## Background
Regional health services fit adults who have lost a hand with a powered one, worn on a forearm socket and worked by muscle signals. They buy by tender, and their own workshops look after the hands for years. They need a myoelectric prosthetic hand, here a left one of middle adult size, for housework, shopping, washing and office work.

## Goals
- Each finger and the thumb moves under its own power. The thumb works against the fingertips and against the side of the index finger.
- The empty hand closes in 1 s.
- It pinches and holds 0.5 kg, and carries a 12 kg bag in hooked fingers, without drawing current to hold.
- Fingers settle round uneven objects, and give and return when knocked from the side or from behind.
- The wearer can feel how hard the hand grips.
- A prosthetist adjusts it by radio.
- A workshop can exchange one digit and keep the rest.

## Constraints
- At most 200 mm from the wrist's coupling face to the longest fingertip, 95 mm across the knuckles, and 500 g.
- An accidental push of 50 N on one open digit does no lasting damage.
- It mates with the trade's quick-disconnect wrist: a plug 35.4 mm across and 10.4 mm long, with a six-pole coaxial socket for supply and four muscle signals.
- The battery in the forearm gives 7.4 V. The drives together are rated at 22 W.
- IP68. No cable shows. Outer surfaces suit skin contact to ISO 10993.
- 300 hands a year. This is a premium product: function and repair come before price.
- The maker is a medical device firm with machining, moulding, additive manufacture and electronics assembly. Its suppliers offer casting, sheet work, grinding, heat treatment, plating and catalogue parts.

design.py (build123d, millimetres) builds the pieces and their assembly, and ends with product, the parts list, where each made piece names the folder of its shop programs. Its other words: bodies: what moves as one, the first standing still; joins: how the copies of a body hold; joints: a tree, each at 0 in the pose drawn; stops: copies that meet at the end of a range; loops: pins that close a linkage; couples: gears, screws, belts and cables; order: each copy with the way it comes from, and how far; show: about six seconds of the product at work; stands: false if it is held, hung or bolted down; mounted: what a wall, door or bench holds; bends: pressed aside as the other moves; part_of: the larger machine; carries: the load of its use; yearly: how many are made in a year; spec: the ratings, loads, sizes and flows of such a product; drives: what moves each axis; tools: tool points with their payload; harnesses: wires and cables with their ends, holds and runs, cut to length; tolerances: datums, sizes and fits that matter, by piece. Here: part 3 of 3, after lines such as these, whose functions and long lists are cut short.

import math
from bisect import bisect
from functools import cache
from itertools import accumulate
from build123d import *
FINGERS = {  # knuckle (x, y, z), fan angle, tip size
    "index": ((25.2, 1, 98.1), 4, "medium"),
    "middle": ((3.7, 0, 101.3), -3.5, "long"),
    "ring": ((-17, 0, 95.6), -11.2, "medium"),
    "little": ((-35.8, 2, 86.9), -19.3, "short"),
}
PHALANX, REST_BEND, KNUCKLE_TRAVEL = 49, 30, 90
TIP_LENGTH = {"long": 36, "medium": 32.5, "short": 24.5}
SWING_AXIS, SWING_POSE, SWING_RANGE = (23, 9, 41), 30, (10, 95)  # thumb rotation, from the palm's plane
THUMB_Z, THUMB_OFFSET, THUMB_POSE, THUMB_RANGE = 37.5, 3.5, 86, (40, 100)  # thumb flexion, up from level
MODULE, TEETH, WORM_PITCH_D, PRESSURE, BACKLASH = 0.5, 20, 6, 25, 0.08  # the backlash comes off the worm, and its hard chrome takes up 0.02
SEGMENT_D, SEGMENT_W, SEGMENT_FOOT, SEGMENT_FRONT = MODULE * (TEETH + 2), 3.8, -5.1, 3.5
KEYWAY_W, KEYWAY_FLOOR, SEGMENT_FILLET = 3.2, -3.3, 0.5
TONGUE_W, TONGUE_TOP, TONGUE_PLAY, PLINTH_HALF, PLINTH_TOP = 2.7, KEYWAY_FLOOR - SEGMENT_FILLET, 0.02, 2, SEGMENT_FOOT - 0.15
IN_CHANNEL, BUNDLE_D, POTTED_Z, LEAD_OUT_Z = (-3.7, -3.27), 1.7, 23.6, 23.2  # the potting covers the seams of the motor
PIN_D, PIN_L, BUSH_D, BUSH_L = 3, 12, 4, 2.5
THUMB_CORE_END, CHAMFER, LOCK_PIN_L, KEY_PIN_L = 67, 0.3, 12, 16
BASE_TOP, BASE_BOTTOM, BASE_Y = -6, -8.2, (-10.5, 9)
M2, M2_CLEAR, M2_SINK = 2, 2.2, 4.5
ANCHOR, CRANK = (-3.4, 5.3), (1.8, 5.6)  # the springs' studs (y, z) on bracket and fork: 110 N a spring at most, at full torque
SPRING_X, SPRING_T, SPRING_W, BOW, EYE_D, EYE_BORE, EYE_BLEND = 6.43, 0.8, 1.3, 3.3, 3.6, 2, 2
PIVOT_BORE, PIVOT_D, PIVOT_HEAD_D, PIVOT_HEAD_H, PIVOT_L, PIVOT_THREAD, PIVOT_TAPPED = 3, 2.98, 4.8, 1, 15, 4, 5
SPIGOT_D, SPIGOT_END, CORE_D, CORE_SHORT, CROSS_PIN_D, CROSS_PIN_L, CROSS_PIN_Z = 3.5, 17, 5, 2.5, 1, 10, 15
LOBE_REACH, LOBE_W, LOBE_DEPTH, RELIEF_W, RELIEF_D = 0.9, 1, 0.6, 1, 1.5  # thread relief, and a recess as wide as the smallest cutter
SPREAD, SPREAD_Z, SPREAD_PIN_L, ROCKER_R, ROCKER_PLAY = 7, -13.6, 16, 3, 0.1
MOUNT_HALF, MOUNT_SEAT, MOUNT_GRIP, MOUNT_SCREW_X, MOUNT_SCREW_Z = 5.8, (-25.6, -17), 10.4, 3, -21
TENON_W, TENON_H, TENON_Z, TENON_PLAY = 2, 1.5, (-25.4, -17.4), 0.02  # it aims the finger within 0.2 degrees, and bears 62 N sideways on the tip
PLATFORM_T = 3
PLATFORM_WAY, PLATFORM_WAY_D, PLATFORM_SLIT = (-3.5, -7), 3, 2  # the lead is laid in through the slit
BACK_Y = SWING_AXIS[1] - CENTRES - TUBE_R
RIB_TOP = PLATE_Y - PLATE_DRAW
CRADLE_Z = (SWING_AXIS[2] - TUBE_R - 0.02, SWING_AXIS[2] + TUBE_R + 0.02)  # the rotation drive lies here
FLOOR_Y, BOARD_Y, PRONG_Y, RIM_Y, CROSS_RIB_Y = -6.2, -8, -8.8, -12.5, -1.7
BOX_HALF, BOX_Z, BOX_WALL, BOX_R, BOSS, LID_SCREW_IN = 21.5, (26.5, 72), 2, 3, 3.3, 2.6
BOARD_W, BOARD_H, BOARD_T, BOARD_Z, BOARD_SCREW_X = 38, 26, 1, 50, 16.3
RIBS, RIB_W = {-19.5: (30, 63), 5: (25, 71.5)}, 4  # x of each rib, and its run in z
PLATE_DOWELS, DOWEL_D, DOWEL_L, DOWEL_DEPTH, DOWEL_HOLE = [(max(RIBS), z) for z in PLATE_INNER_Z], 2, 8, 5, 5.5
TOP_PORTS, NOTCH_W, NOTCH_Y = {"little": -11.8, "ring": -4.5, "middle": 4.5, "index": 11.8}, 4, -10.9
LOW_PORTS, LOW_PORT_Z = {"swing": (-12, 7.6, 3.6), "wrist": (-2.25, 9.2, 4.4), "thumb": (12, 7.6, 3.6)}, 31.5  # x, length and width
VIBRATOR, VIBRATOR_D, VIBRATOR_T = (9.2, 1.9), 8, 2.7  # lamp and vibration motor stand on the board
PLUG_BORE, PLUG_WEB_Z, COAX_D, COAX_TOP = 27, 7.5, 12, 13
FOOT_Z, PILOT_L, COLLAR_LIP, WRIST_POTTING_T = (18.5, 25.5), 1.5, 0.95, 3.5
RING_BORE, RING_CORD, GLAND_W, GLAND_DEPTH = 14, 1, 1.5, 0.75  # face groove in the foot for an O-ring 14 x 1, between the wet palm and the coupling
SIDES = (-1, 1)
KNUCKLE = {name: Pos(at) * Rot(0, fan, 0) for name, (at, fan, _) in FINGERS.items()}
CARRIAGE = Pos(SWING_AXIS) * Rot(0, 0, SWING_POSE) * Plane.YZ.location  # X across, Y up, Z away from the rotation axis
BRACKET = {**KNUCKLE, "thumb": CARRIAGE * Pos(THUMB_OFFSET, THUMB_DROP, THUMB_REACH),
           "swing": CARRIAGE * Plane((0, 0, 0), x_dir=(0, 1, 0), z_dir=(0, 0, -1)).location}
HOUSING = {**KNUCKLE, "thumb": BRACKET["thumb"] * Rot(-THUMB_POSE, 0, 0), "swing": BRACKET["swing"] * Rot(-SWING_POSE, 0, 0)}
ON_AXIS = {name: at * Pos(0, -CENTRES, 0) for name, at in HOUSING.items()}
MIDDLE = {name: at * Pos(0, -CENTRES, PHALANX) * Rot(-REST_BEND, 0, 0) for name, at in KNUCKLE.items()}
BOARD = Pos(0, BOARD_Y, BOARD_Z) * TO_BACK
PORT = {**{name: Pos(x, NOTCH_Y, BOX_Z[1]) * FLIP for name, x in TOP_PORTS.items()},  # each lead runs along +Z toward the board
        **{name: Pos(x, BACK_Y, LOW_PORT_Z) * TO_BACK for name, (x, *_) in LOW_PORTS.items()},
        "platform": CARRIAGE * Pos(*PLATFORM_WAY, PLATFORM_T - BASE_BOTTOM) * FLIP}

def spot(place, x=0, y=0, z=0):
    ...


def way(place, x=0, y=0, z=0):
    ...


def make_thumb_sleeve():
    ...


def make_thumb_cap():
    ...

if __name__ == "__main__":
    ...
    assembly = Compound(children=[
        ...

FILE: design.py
        HOUSING["thumb"] * make_thumb_cap(),  # Thumb cap-1
        HOUSING["thumb"] * make_thumb_sleeve(),  # Thumb sleeve-1
    ])


# Which copies make up each drive and finger
NUMBER = {name: k + 1 for k, name in enumerate(HOUSING)}
LID = {**{name: f"Housing lid-{NUMBER[name]}" for name in FINGERS}, "thumb": "Thumb core-1", "swing": "Housing lid-5"}
BASE = {**{name: f"Finger bracket-{NUMBER[name]}" for name in FINGERS}, "thumb": "Thumb bracket-1", "swing": "Swing bracket-1"}
LID_PIN = {"thumb": "Lock pin-1", "swing": "Key pin-1"}
GUARD = {**{name: f"Gear guard-{NUMBER[name]}" for name in FINGERS}, "swing": "Gear guard-5"}
CORE = {"index": "Medium core-1", "middle": "Long core-1", "ring": "Medium core-2", "little": "Short core-1"}
GROMMET = {**{name: f"Finger grommet-{NUMBER[name]}" for name in FINGERS}, "thumb": "Thumb grommet-1", "swing": "Thumb grommet-2",
           "wrist": "Wrist grommet-1", "platform": "Platform grommet-1"}
BASE_SCREWS = {"thumb": ["Bracket screw-1", "Bracket screw-2"], "swing": ["Bracket screw-3", "Bracket screw-4"]}
TIP = {name: f"{name.title()} fingertip-1" for name in FINGERS}
JOINT = {**{name: f"{name} knuckle" for name in FINGERS}, "thumb": "thumb flexion", "swing": "thumb rotation"}
CARRIER = {**{name: f"{name} phalanx" for name in FINGERS}, "thumb": "thumb", "swing": "palm"}


def of(name, *pieces):
    return [f"{piece}-{NUMBER[name]}" for piece in pieces]


def pair(name, piece):
    return [f"{piece}-{2 * NUMBER[name] - k}" for k in (1, 0)]


def several(piece, count):
    return [f"{piece}-{k + 1}" for k in range(count)]


def put(copies, place, direction, travel):
    return {"put": [copies] if isinstance(copies, str) else copies, "from": way(place, *direction), "travel": travel}


def on_housing(name):
    return [*of(name, "Drive housing", "Rear guide", "Front guide", "Shaft seal", "Gearmotor", "Lead potting"), *pair(name, "Bush"), LID[name]]


def on_bracket(name):
    return [BASE[name], *of(name, "Worm wheel segment", "Segment cover", "Hinge pin"), *BASE_SCREWS.get(name, [])]


def hinge(name, on, moves, place, axis, **more):
    return {"name": name, "type": "hinge", "on": on, "moves": moves, "at": spot(place), "axis": way(place, *axis), **more}


UP, DOWN, BACK, PALMAR, CLOSING, HAND = (0, 0, 1), (0, 0, -1), (0, -1, 0), (0, 1, 0), (-1, 0, 0), Location()


def drive_steps(name):
    at = HOUSING[name]
    pins = [(LID_PIN[name], 1)] if name in LID_PIN else zip(pair(name, "Pivot bush"), SIDES)
    return [{"group": f"{name} drive", "steps": [
        {"put": of(name, "Drive housing")},
        *[put(copy, at, (s, 0, 0), 8) for s, copy in zip(SIDES, pair(name, "Bush"))],
        *[put(copy, at, UP, 62) for copy in of(name, "Rear guide", "Worm", "Front guide", "Shaft seal")],
        put(of(name, "Gearmotor", "Gearmotor shaft"), at, UP, 62),  # the worm is turned through its slot until the flat finds it
        {"put": of(name, "Lead potting"), "in_place": "poured"},  # what the lid displaces rises in the channel
        put(LID[name], at, UP, 14), *[put(pin, at, (s, 0, 0), 18) for pin, s in pins]]}]


def hinge_steps(name):
    at = BRACKET[name]
    return [put(of(name, "Worm wheel segment"), at, UP, 16), put(of(name, "Segment cover"), at, PALMAR, 20),
            put(f"@{name} drive", HOUSING[name], BACK, 30), put(of(name, "Hinge pin"), at, (1, 0, 0), 20)]


def finger_steps(name):
    at, tip = KNUCKLE[name], MIDDLE[name]
    hook = lambda copy, s: {"put": [copy], "path": [way(at, -4 * s), way(at, 0, -25)]}
    left, right = ([hook(spring, s), hook(stud, s)] for spring, stud, s in zip(pair(name, "Bow spring"), pair(name, "Anchor stud"), SIDES))
    return [{"group": f"{name} tip", "steps": [{"put": [CORE[name]]}, put(TIP[name], tip, UP, 25)]},
            {"group": f"{name} fork", "steps": [{"put": of(name, "Finger fork")}, *[hook(copy, s) for copy, s in zip(pair(name, "Spring stud"), SIDES)]]},
            {"group": f"{name} bracket", "steps": [
                {"put": [BASE[name]]}, *[put(copy, at, (0, s, 0), 8) for copy, s in zip(pair(name, "Rocker bush"), SIDES)]]},
            {"group": f"{name} finger", "steps": [
                {"put": of(name, "Finger mount")}, put(of(name, "Spread pad"), at, UP, 6), put(f"@{name} bracket", at, UP, 12),
                put(of(name, "Spread pin"), at, PALMAR, 20), *left, put(f"@{name} fork", at, (-1, 0, 0), 1.5),
                *right, *hinge_steps(name), put(of(name, "Pivot pin"), at, (-1, 0, 0), 18), put(of(name, "Pivot screw"), at, (1, 0, 0), 8),
                put(GUARD[name], at, PALMAR, 15), put(of(name, "Knuckle cap"), at, BACK, 12), put(of(name, "Finger sleeve"), at, UP, 60),
                put(f"@{name} tip", tip, UP, 10), put(of(name, "Cross pin"), at, (1, 0, 0), 16)]}]


bodies = {"palm": ["Palm skeleton-1"],
          "thumb carriage": ["Thumb platform-1", "Thumb boot-1", GROMMET["platform"], *on_bracket("thumb"), *on_bracket("swing")],
          "thumb": [*on_housing("thumb"), "Thumb sleeve-1", "Thumb cap-1", LID_PIN["thumb"]]}

joints = [hinge("thumb rotation", "palm", "thumb carriage", Pos(SWING_AXIS), UP, range=[a - SWING_POSE for a in SWING_RANGE]),
          hinge("thumb flexion", "thumb carriage", "thumb", BRACKET["thumb"], CLOSING, range=[a - THUMB_POSE for a in THUMB_RANGE])]
stops = [{"joint": JOINT[name], "at": angle - pose, "between": [*of(name, "Drive housing"), BASE[name]]}
         for name, pose, travel in (("thumb", THUMB_POSE, THUMB_RANGE), ("swing", SWING_POSE, SWING_RANGE)) for angle in travel]
# Every screw is set with medium thread lock, which also seals the wrist screws; it isn't listed as a join
# Silicone covers and sleeves are stretched over their seats, which is listed as press
joins = [["Palm cover-1", "Palm skeleton-1", "press"], ["Back panel-1", "Pocket lid-1", "glue"], ["Window-1", "Pocket lid-1", "glue"],
         ["Wrist collar-1", "Wrist adapter-1", "press"], ["Wrist potting-1", "Wrist adapter-1", "glue"], ["Vibration motor-1", "Controller board-1", "glue"],
         ["Thumb boot-1", "Thumb platform-1", "press"], ["Thumb sleeve-1", "Drive housing-5", "press"], ["Thumb cap-1", "Drive housing-5", "glue"],
         *[[copy, "Thumb platform-1" if name == "platform" else "Palm skeleton-1", "press"] for name, copy in GROMMET.items()],
         *[[copy, "Palm skeleton-1", "glue"] for copy in several("Plate dowel", len(PLATE_DOWELS))],
         *[[pin, *of(name, "Drive housing"), "press"] for name, pin in LID_PIN.items()]]
loops, couples, drives, bends = [], [], [], []

for name, at in KNUCKLE.items():
    spread, pad_on_base = f"{name} spread", [*of(name, "Spread pad"), BASE[name]]
    bodies[f"{name} base"] = [*on_bracket(name), *pair(name, "Anchor stud"), *pair(name, "Rocker bush")]
    bodies[CARRIER[name]] = [*on_housing(name), *of(name, "Finger sleeve", "Knuckle cap"), *pair(name, "Pivot bush"), GUARD[name]]
    bodies[f"{name} tip"] = [*of(name, "Finger fork", "Cross pin", "Pivot pin", "Pivot screw"), *pair(name, "Spring stud"), CORE[name], TIP[name]]
    joints += [hinge(spread, "palm", f"{name} base", at * Pos(0, 0, SPREAD_Z), PALMAR, range=[-SPREAD, SPREAD], holds_by=pad_on_base),
               hinge(JOINT[name], f"{name} base", CARRIER[name], at, CLOSING, range=[0, KNUCKLE_TRAVEL]),
               hinge(f"{name} middle joint", CARRIER[name], f"{name} tip", MIDDLE[name], CLOSING)]
    stops += [{"joint": spread, "at": s * SPREAD, "between": [BASE[name], *of(name, "Finger mount")]} for s in SIDES]
    for s, word, copy in zip(SIDES, ("outer", "inner"), pair(name, "Bow spring")):
        link = f"{name} {word} spring"
        bodies[link] = [copy]
        joints.append(hinge(link, f"{name} base", link, at * Pos(s * SPRING_X, *ANCHOR), CLOSING))
        loops.append({"between": [link, f"{name} tip"], "at": spot(MIDDLE[name], s * SPRING_X, *CRANK), "axis": way(at, *CLOSING)})
    joins += [[*of(name, "Finger sleeve", "Drive housing"), "press"], [*of(name, "Knuckle cap", "Drive housing"), "glue"], [TIP[name], CORE[name], "overmould"],
              [*of(name, "Spread pin", "Finger mount"), "press"], [*of(name, "Spread pad", "Finger mount"), "glue"]]
    for copies, seat, how in ((of(name, "Cross pin", "Pivot pin"), "Finger fork", "press"), (pair(name, "Spring stud"), "Finger fork", "stake"),
                              (pair(name, "Anchor stud"), "Finger bracket", "stake"), (pair(name, "Rocker bush"), "Finger bracket", "press"),
                              (pair(name, "Pivot bush"), "Drive housing", "press")):
        joins += [[copy, *of(name, seat), how] for copy in copies]
    bends += [["Palm cover-1", BASE[name]], pad_on_base]  # the soft collars follow the spread

for name in HOUSING:
    rotor = f"{name} worm"
    bodies[rotor] = of(name, "Worm", "Gearmotor shaft")
    joints.append(hinge(rotor, CARRIER[name], rotor, ON_AXIS[name], UP))
    couples.append({"follows": rotor, "drive": JOINT[name], "ratio": TEETH, "between": of(name, "Worm", "Worm wheel segment")})
    # 3 mN m/A x 0.5 A (1.25 A at the limit) x 64 x 0.73 x 20 x 0.3; 22,000 rpm with an empty finger / 1280
    drives.append({"joint": JOINT[name], "by": of(name, "Gearmotor", "Gearmotor shaft"), "rated": 0.42, "peak": 1.0, "speed": 103, "brake": False})
    # Retaining compound seals the front guide's seat and fills the segment's keyway; bushes, shaft seal and spring pins are drawn as they sit in their bores
    joins += [[copy, *of(name, "Drive housing"), "press"] for copy in (*of(name, "Rear guide", "Front guide"), *pair(name, "Bush"))]
    joins += [[copy, *of(name, "Drive housing"), "glue"] for copy in (*of(name, "Gearmotor", "Lead potting"), GUARD.get(name)) if copy]
    joins += [[*of(name, "Shaft seal", "Front guide"), "press"], [*of(name, "Hinge pin"), BASE[name], "press"],
              [*of(name, "Segment cover", "Worm wheel segment"), "glue"], [*of(name, "Worm wheel segment"), BASE[name], "glue"]]

order = [
    *[step for name in HOUSING for step in drive_steps(name)],
    *[step for name in FINGERS for step in finger_steps(name)],
    {"group": "thumb", "steps": [
        {"put": ["Thumb platform-1"]}, put(GROMMET["platform"], CARRIAGE, UP, 5),
        *[step for name in ("thumb", "swing") for step in (put(BASE[name], BRACKET[name], UP, 18),
                                                           put(BASE_SCREWS[name], BRACKET[name], UP, 18), *hinge_steps(name))],
        put(GUARD["swing"], HOUSING["swing"], PALMAR, 15),
        put("Thumb cap-1", HOUSING["thumb"], BACK, 18), put("Thumb boot-1", CARRIAGE, UP, 40), put("Thumb sleeve-1", HOUSING["thumb"], UP, 60)]},
    {"put": ["Palm skeleton-1"]}, put(several("Plate dowel", len(PLATE_DOWELS)), HAND, PALMAR, 15),
    put("@thumb", HAND, PALMAR, 30), put("Palm plate-1", HAND, PALMAR, 10), put(several("Plate screw", 4), HAND, PALMAR, 10),
    *[put(copies, HAND, PALMAR, 35) for name in FINGERS for copies in (f"@{name} finger", pair(name, "Mount screw"))],
    put("Controller board-1", HAND, BACK, 12), put(several("Board screw", 2), HAND, BACK, 12), put("Vibration motor-1", HAND, BACK, 12),
    put("Wrist collar-1", HAND, DOWN, 12), put("Wrist O-ring-1", HAND, DOWN, 12), put("Wrist adapter-1", HAND, DOWN, 12),
    put(["Wrist plug-1", "Wrist ball ring-1", "Wrist crown-1", "Coaxial socket-1"], HAND, DOWN, 8), put(several("Wrist screw", 4), HAND, DOWN, 26),
    *[put(GROMMET[name], HAND, BACK, 12) for name in (*TOP_PORTS, *LOW_PORTS)], {"put": ["Wrist potting-1"], "in_place": "poured"},
    {"group": "pocket lid", "steps": [{"put": ["Pocket lid-1"]}, put("Window-1", HAND, BACK, 4)]},
    put("Gasket-1", HAND, BACK, 8), put("@pocket lid", HAND, BACK, 8), put(several("Pocket screw", 4), HAND, BACK, 10),
    put("Palm shell-1", HAND, PALMAR, 20), put(["Shell screw-1", "Shell screw-2"], HAND, PALMAR, 10),
    put("Back shell-1", HAND, BACK, 15), put(["Shell screw-3", "Shell screw-4"], HAND, BACK, 15),
    put("Palm cover-1", HAND, UP, 170),  # over the fingers, pressed together, with its open back spread round thumb and palm; not moved straight
    put("Back panel-1", HAND, BACK, 12)]

# Electrics
# +BATT: 7.4 V from the battery and switch in the forearm socket, through the wrist's coaxial socket, AWG22 and the 6.5 A plug J9; VM behind the slow 6.3 A fuse.
#   It carries 3 A with all six drives at their rated torque, 6.3 A for 0.3 s when a power grip stalls, and 7.6 A if all six stall.
# +3V3: 150 mA from the board's regulator, for controller, radio, status lamp, six encoders and the vibration motor.
# Each gearmotor (5 ohm; 0.5 A, limited to 1.25 A and cut off 0.3 s after it stalls, which warms its lead by 3 K) has half a DRV8833 and a five-wire lead,
#   shared with its encoder: little J1 and ring J2 on U2, middle J3 and index J4 on U3, thumb rotation J5 and flexion J6 on U4.
# The worms lock themselves, so there are no brakes, and each encoder counts the way its bridge drives; the count is set anew on the bracket's stop.
# Four muscle signals of up to 8.4 V come in on J7, each through a divider to ground. PA12 drives the lamp, and Q1 the vibration motor on J8.
# A prosthesis has no stop button.
SOCKET = {name: f"J{k + 1}" for k, name in enumerate(("little", "ring", "middle", "index", "swing", "thumb", "signal", "vibrator", "supply"))}
SIGNAL_NETS, SUPPLY_NETS = [f"EMG{k + 1}_IN" for k in range(4)], ["+BATT", "GND"]
# Free lengths: across the knuckle, on to the pocket, and inside it. A grommet comes out of its port with its plug, so these need no loop
SLACK = {"index": (17.9, 27, 7), "middle": (17.9, 34, 6.3), "ring": (17.9, 31, 6.3), "little": (17.9, 42, 7), "thumb": (26, 34, 8), "swing": (26, 8)}


def drive_nets(name):
    return [f"{name.upper()}_M1", f"{name.upper()}_M2", "GND", "+3V3", f"{name.upper()}_ENC"]


def plug(name):
    return {"board": "Controller board-1", "ref": SOCKET[name], "fitted_in_place": name != "vibrator",
            "keyed": "each lead comes through the port in front of its own socket"}


def potted(copy, place, at, along):
    return {"by": "glue", "on": copy, "at": spot(place, *at), "along": way(place, *along)}


def through(name):
    wall = PLATFORM_T if name == "platform" else BOX_WALL if name in TOP_PORTS else BACK_Y - FLOOR_Y
    seated = {} if name == "platform" else {"after": GROMMET[name]}
    return {"by": GROMMET[name], "at": spot(PORT[name], z=wall / 2), "along": way(PORT[name], *UP), **seated}


def drive_harness(name):
    at, housing = HOUSING[name], of(name, "Drive housing")[0]
    holds, outward = {"entry": through(name)}, 0.5 if name == "swing" else 0.2
    if name == "swing":
        run = ["motor", SLACK[name][0], [1, 5.7, 33], [-4, 5.5, 30.5], [-11, 1.5, LOW_PORT_Z]]
    else:  # the lead crosses the knuckle beside the pin's end, where its length hardly changes
        holds["root"] = potted(housing, at, (-6.6, -1.6 if name in FINGERS else -3.2, 10.5), DOWN)
        holds["base"] = through("platform") if name == "thumb" else potted(BASE[name], at, (-7, 0.1, (BASE_TOP + BASE_BOTTOM) / 2), DOWN)
        run = ["motor", 13.4, "root", SLACK[name][0], *[spot(at, -6.9, 0.4, 1.5)] * (name in FINGERS), "base", SLACK[name][1],
               *[spot(at, -7, -5.5, -13.5), spot(at, 0, -11, -14)] * (name == "little")]  # round the back of its mount
    wires = zip(drive_nets(name), ("brown", "blue", "black", "violet", "grey"), (0.5, 0.5, 0.01, 0.01, 0.01))
    return {"name": f"{JOINT[name].capitalize()} lead", "after": "Wrist screw-1", "holds": holds, "runs": [[*run, "entry", SLACK[name][-1], "plug"]],
            "ends": {"plug": plug(name), "motor": {"on": of(name, "Gearmotor")[0], "by": "lead", "at": spot(at, *IN_CHANNEL, LEAD_OUT_Z), "out": way(at, -outward, 0, -1)}},
            "wires": [[net, f"plug.{k}", f"motor.{k}", f"AWG32 flex {colour}", amps] for k, (net, colour, amps) in enumerate(wires, 1)]}


harnesses = [
    *[drive_harness(name) for name in HOUSING],
    {"name": "Wrist lead", "after": "Wrist screw-1", "holds": {"entry": through("wrist")},
     "ends": {"signal": plug("signal"), "supply": {**plug("supply"), "amps": 6.5, "mm2": 0.52},  # Molex Pico-Lock 2.0, 2 high when mated
              "socket": {"on": "Coaxial socket-1", "by": "lead", "at": [0, 0, COAX_TOP + WRIST_POTTING_T], "out": UP}},
     "runs": [["socket", 20, "entry", 9, "signal"], ["entry", 12, "supply"]],
     "wires": [*[[net, f"signal.{k}", f"socket.{k}", f"AWG32 flex {colour}", 0.01] for k, (net, colour) in enumerate(zip(SIGNAL_NETS, ("white", "yellow", "green", "grey")), 1)],
               *[[net, f"supply.{k}", f"socket.{k + 4}", f"AWG22 PTFE {colour}", 3] for k, (net, colour) in enumerate(zip(SUPPLY_NETS, ("red", "black")), 1)]]},
    {"name": "Vibrator lead", "after": "Vibration motor-1",
     "ends": {"plug": plug("vibrator"), "motor": {"on": "Vibration motor-1", "by": "lead", "out": way(BOARD, -0.9, 0.4),
                                                  "at": spot(BOARD, VIBRATOR[0] - 0.3 * VIBRATOR_D, VIBRATOR[1] + 0.4 * VIBRATOR_D, BOARD_T + VIBRATOR_T / 2)}},
     "runs": [["motor", 6.6, "plug"]],
     "wires": [["+3V3", "plug.1", "motor.1", "AWG32 flex red", 0.07], ["VIB", "plug.2", "motor.2", "AWG32 flex blue", 0.07]]}]

SOFT, BLUE, BLACK = "#302f2d rubber", "#2f4f9c anodised aluminium", "black anodised aluminium"
ALLOY = "aluminium 7075-T6"
GEARMOTOR = "DC gear motor 10 mm, 7.4 V 2.7 W, 5 ohm, 23,000 rpm, with 64:1 planetary gearbox, magnetic encoder and suppression capacitor"
WRIST = "quick-disconnect wrist plug with 6-pole coaxial socket"


def made(folder, material, finish, **more):
    return {"folder": folder, "material": material, "finish": finish, **more}


def stainless(standard):
    return {"bought": standard, "material": "stainless steel", "finish": "stainless steel"}


def m2_thread(male, start, end):
    return [{"male": male, "d": M2, "pitch": 0.4, "from": start, "to": end}]


def key_flanks(places, width, within=0.01, seats=()):
    """Both flanks of a key or its slot, and the seats named with them, are finished in one set-up, and gauged."""
    flanks = [spot(place, s * width / 2) for place in places for s in SIDES]
    return {"features": [{"at": at, "place": within} for at in (*flanks, *seats)]}


CRADLE_SEATS = [[0, BACK_Y, SWING_AXIS[2]], *[[x, RIB_TOP, z + s] for x in RIBS for z, s in zip(CRADLE_Z, SIDES)]]  # floor and rib tops set the plate's draw
KEY_MIDDLE, TENON_MIDDLE = (TONGUE_TOP + SEGMENT_FOOT) / 2, Pos(0, BACK_Y + TENON_H / 2, MOUNT_SCREW_Z)
FIST = {JOINT[name]: 70 for name in FINGERS}
OPEN = {joint: 0 for joint in JOINT.values()}

product = {
    "name": "Myoelectric prosthetic hand",
    "yearly": 300,
    "pieces": {
        "Palm skeleton": made("skeleton", ALLOY, BLACK),
        "Palm cover": made("palm_cover", "silicone", SOFT),
        "Back panel": made("back_panel", "silicone", SOFT),
        "Palm shell": made("palm_shell", "PA12", "black plastic"),
        "Back shell": made("back_shell", "PA12", "black plastic"),
        "Palm plate": made("palm_plate", ALLOY, BLACK),
        **{f"{kind} grommet": made(f"{kind.lower()}_grommet", "silicone", SOFT) for kind in ("Finger", "Thumb", "Wrist")},
        "Controller board": made("board", "FR4", "green plastic"),
        "Gasket": made("gasket", "silicone", SOFT),
        "Pocket lid": made("pocket_lid", "aluminium 6061-T6", BLACK),
        "Window": made("window", "PC", "clear"),
        "Wrist adapter": made("wrist_adapter", "aluminium 6061-T6", BLACK),
        "Wrist collar": made("wrist_collar", "silicone", SOFT),
        "Finger bracket": made("finger_bracket", ALLOY, BLUE),
        "Thumb bracket": made("thumb_bracket", ALLOY, BLUE),
        "Swing bracket": made("swing_bracket", ALLOY, BLUE),
        "Drive housing": made("housing", ALLOY, BLUE),
        "Worm wheel segment": made("segment", "stainless steel 420", "stainless steel"),  # it runs in waterproof EP grease
        "Worm": made("worm", "stainless steel 420", "chrome"),
        "Rear guide": made("rear_guide", "phosphor bronze", "bronze"),
        "Front guide": made("front_guide", "phosphor bronze", "bronze"),
        "Housing lid": made("lid", "acetal (POM)", "black plastic"),
        "Gear guard": made("gear_guard", "PA12", "black plastic"),
        "Segment cover": made("segment_cover", "PA12", "black plastic"),
        "Finger mount": made("finger_mount", ALLOY, BLACK),
        "Spread pad": made("spread_pad", "rubber EPDM", "black rubber"),
        "Finger sleeve": made("sleeve", "silicone", SOFT),
        "Knuckle cap": made("knuckle_cap", "silicone", SOFT),
        "Bow spring": made("bow_spring", "stainless spring steel 301", "stainless steel"),  # strip 1.4310 +C1700 to EN 10151
        "Spring stud": made("spring_stud", "phosphor bronze", "bronze", set=True),
        "Anchor stud": made("anchor_stud", "phosphor bronze", "bronze", set=True),
        "Finger fork": made("fork", ALLOY, BLUE),
        "Pivot pin": made("pivot_pin", "stainless steel 303", "stainless steel", threads=m2_thread(False, [0, 0, -PIVOT_L], [0, 0, PIVOT_TAPPED - PIVOT_L])),
        "Pivot screw": made("pivot_screw", "stainless steel 303", "stainless steel", threads=m2_thread(True, [0, 0, -RELIEF_W], [0, 0, -PIVOT_THREAD])),
        "Long core": made("long_core", "aluminium 6061-T6", "aluminium"),
        "Medium core": made("medium_core", "aluminium 6061-T6", "aluminium"),
        "Short core": made("short_core", "aluminium 6061-T6", "aluminium"),
        "Index fingertip": made("medium_tip", "silicone", SOFT),  # a conductive compound, for touchscreens
        "Middle fingertip": made("long_tip", "silicone", SOFT),
        "Ring fingertip": made("medium_tip", "silicone", SOFT),
        "Little fingertip": made("short_tip", "silicone", SOFT),
        "Thumb platform": made("thumb_platform", ALLOY, BLACK),
        "Thumb boot": made("thumb_boot", "silicone", SOFT),
        "Thumb core": made("thumb_core", "acetal (POM)", "black plastic"),
        "Thumb cap": made("thumb_cap", "silicone", SOFT),
        "Thumb sleeve": made("thumb_sleeve", "silicone", SOFT),
        "Gearmotor": {"bought": GEARMOTOR, "finish": "stainless steel", "grams": 14.5},
        "Gearmotor shaft": {"bought": GEARMOTOR, "finish": "stainless steel", "grams": 0.4},  # winding, lead and shaft are to order
        "Vibration motor": {"bought": "coin vibration motor 8 x 2.7, 3 V 0.2 W", "finish": "stainless steel", "grams": 0.8},
        "Wrist plug": {"bought": WRIST, "material": "aluminium", "finish": "#3a3836 paint", "grams": 13},
        "Wrist ball ring": {"bought": WRIST, "material": "stainless steel", "finish": "blackened steel", "grams": 2.5},
        "Wrist crown": {"bought": WRIST, "material": "stainless steel", "finish": "stainless steel", "grams": 5},
        "Coaxial socket": {"bought": WRIST, "finish": "black plastic", "grams": 2},
        "Pivot bush": {"bought": "polymer plain bush 3x4x2.5", "material": "acetal (POM)", "finish": "dark grey plastic", "grams": 0.02},
        **{name: {"bought": "polymer plain bush 3x4x2.5, filled PEEK for 150 MPa", "material": "PEEK", "finish": "dark grey plastic", "grams": 0.02}
           for name in ("Rocker bush", "Bush")},  # 75 MPa at 5 N m
        "Wrist O-ring": {"bought": f"ORING {RING_BORE}x{RING_CORD}", "material": "rubber NBR", "finish": "black rubber"},
        "Shaft seal": {"bought": "rotary shaft seal 2x5x2 NBR", "material": "rubber NBR", "finish": "black rubber", "grams": 0.04},
        "Lead potting": {"bought": "epoxy potting compound", "material": "resin", "finish": "black plastic", "grams": 0.3},
        "Wrist potting": {"bought": "epoxy potting compound", "material": "resin", "finish": "black plastic", "grams": 0.45},
        "Platform grommet": {"bought": f"silicone sleeve grommet for a {PLATFORM_WAY_D} mm hole, bore {BUNDLE_D}", "material": "silicone", "finish": "black rubber", "grams": 0.02},
        **{name: {"bought": f"hardened dowel pin {d}m6x{length}, ISO 8734", "material": "stainless steel 420", "finish": "stainless steel", "grams": grams}
           for name, d, length, grams in (("Hinge pin", PIN_D, PIN_L, 0.65), ("Spread pin", PIN_D, SPREAD_PIN_L, 0.87), ("Plate dowel", DOWEL_D, DOWEL_L, 0.19))},
        **{name: {**stainless(f"slotted spring pin {d}x{length}, ISO 8752"), "grams": grams} for name, d, length, grams in (
            ("Cross pin", CROSS_PIN_D, CROSS_PIN_L, 0.04), ("Lock pin", BUSH_D, LOCK_PIN_L, 0.7), ("Key pin", BUSH_D, KEY_PIN_L, 0.95))},
        "Bracket screw": stainless("ISO10642 M2x5"),
        "Pocket screw": stainless("ISO10642 M2x5"),
        "Plate screw": stainless("ISO7045 M2x6"),
        "Shell screw": stainless("ISO7045 M2x5"),
        "Board screw": stainless("ISO7045 M2x4"),
        "Mount screw": stainless("ISO4762 M2x14"),
        "Wrist screw": stainless("ISO4762 M2.5x16"),
    },
    "bodies": bodies, "joins": joins, "joints": joints, "stops": stops, "loops": loops, "couples": couples, "drives": drives, "bends": bends, "order": order,
    "harnesses": harnesses,
    "tolerances": {"Worm wheel segment": key_flanks([Pos(0, KEY_MIDDLE, 0)], KEYWAY_W),
                   **{f"{kind} bracket": key_flanks([Pos(0, 0, KEY_MIDDLE) * Rot(0, 0, 90)], KEYWAY_W - TONGUE_PLAY) for kind in ("Finger", "Thumb", "Swing")},
                   "Finger mount": key_flanks([TENON_MIDDLE], TENON_W),
                   "Palm skeleton": key_flanks([at * TENON_MIDDLE for at in KNUCKLE.values()], TENON_W - TENON_PLAY, 0.012, CRADLE_SEATS),
                   "together": [["Palm skeleton", "Palm plate"]]},
    "tools": [{"on": TIP["index"], "at": spot(MIDDLE["index"], 0, 3.5, TIP_LENGTH["medium"] - 3), "payload_kg": 0.5},
              {"on": "Thumb sleeve-1", "at": spot(HOUSING["thumb"], 0, -3.5, 66), "payload_kg": 0.5}],
    "show": [{"move": {"thumb rotation": 51, "thumb flexion": -42}, "seconds": 0.8},
             {"move": {"index knuckle": 58.5, "thumb flexion": -11}, "seconds": 0.9},  # pinch
             {"move": {"index knuckle": 0, "thumb flexion": -44}, "seconds": 0.7},
             {"move": {**FIST, "thumb rotation": 58}, "seconds": 0.9},
             {"move": {"thumb flexion": -20, "ring knuckle": 80, "little knuckle": 86}, "seconds": 0.5},  # power grip
             {"move": {"thumb rotation": 20, "thumb flexion": -40}, "seconds": 0.7},
             {"move": {"thumb flexion": 7}, "seconds": 0.7},  # key grip
             {"move": OPEN, "seconds": 1}],
    "carries": [{"on": several("Finger sleeve", 4), "newtons": 120, "way": [0, -1, 0]}],  # a power grip, or a bag of 12 kg
    "stands": False, "mounted": ["Wrist plug-1"], "part_of": "arm prosthesis",
    "spec": {"grams": 399, "volts": 7.4, "watts": 22, "ip": 68},
}
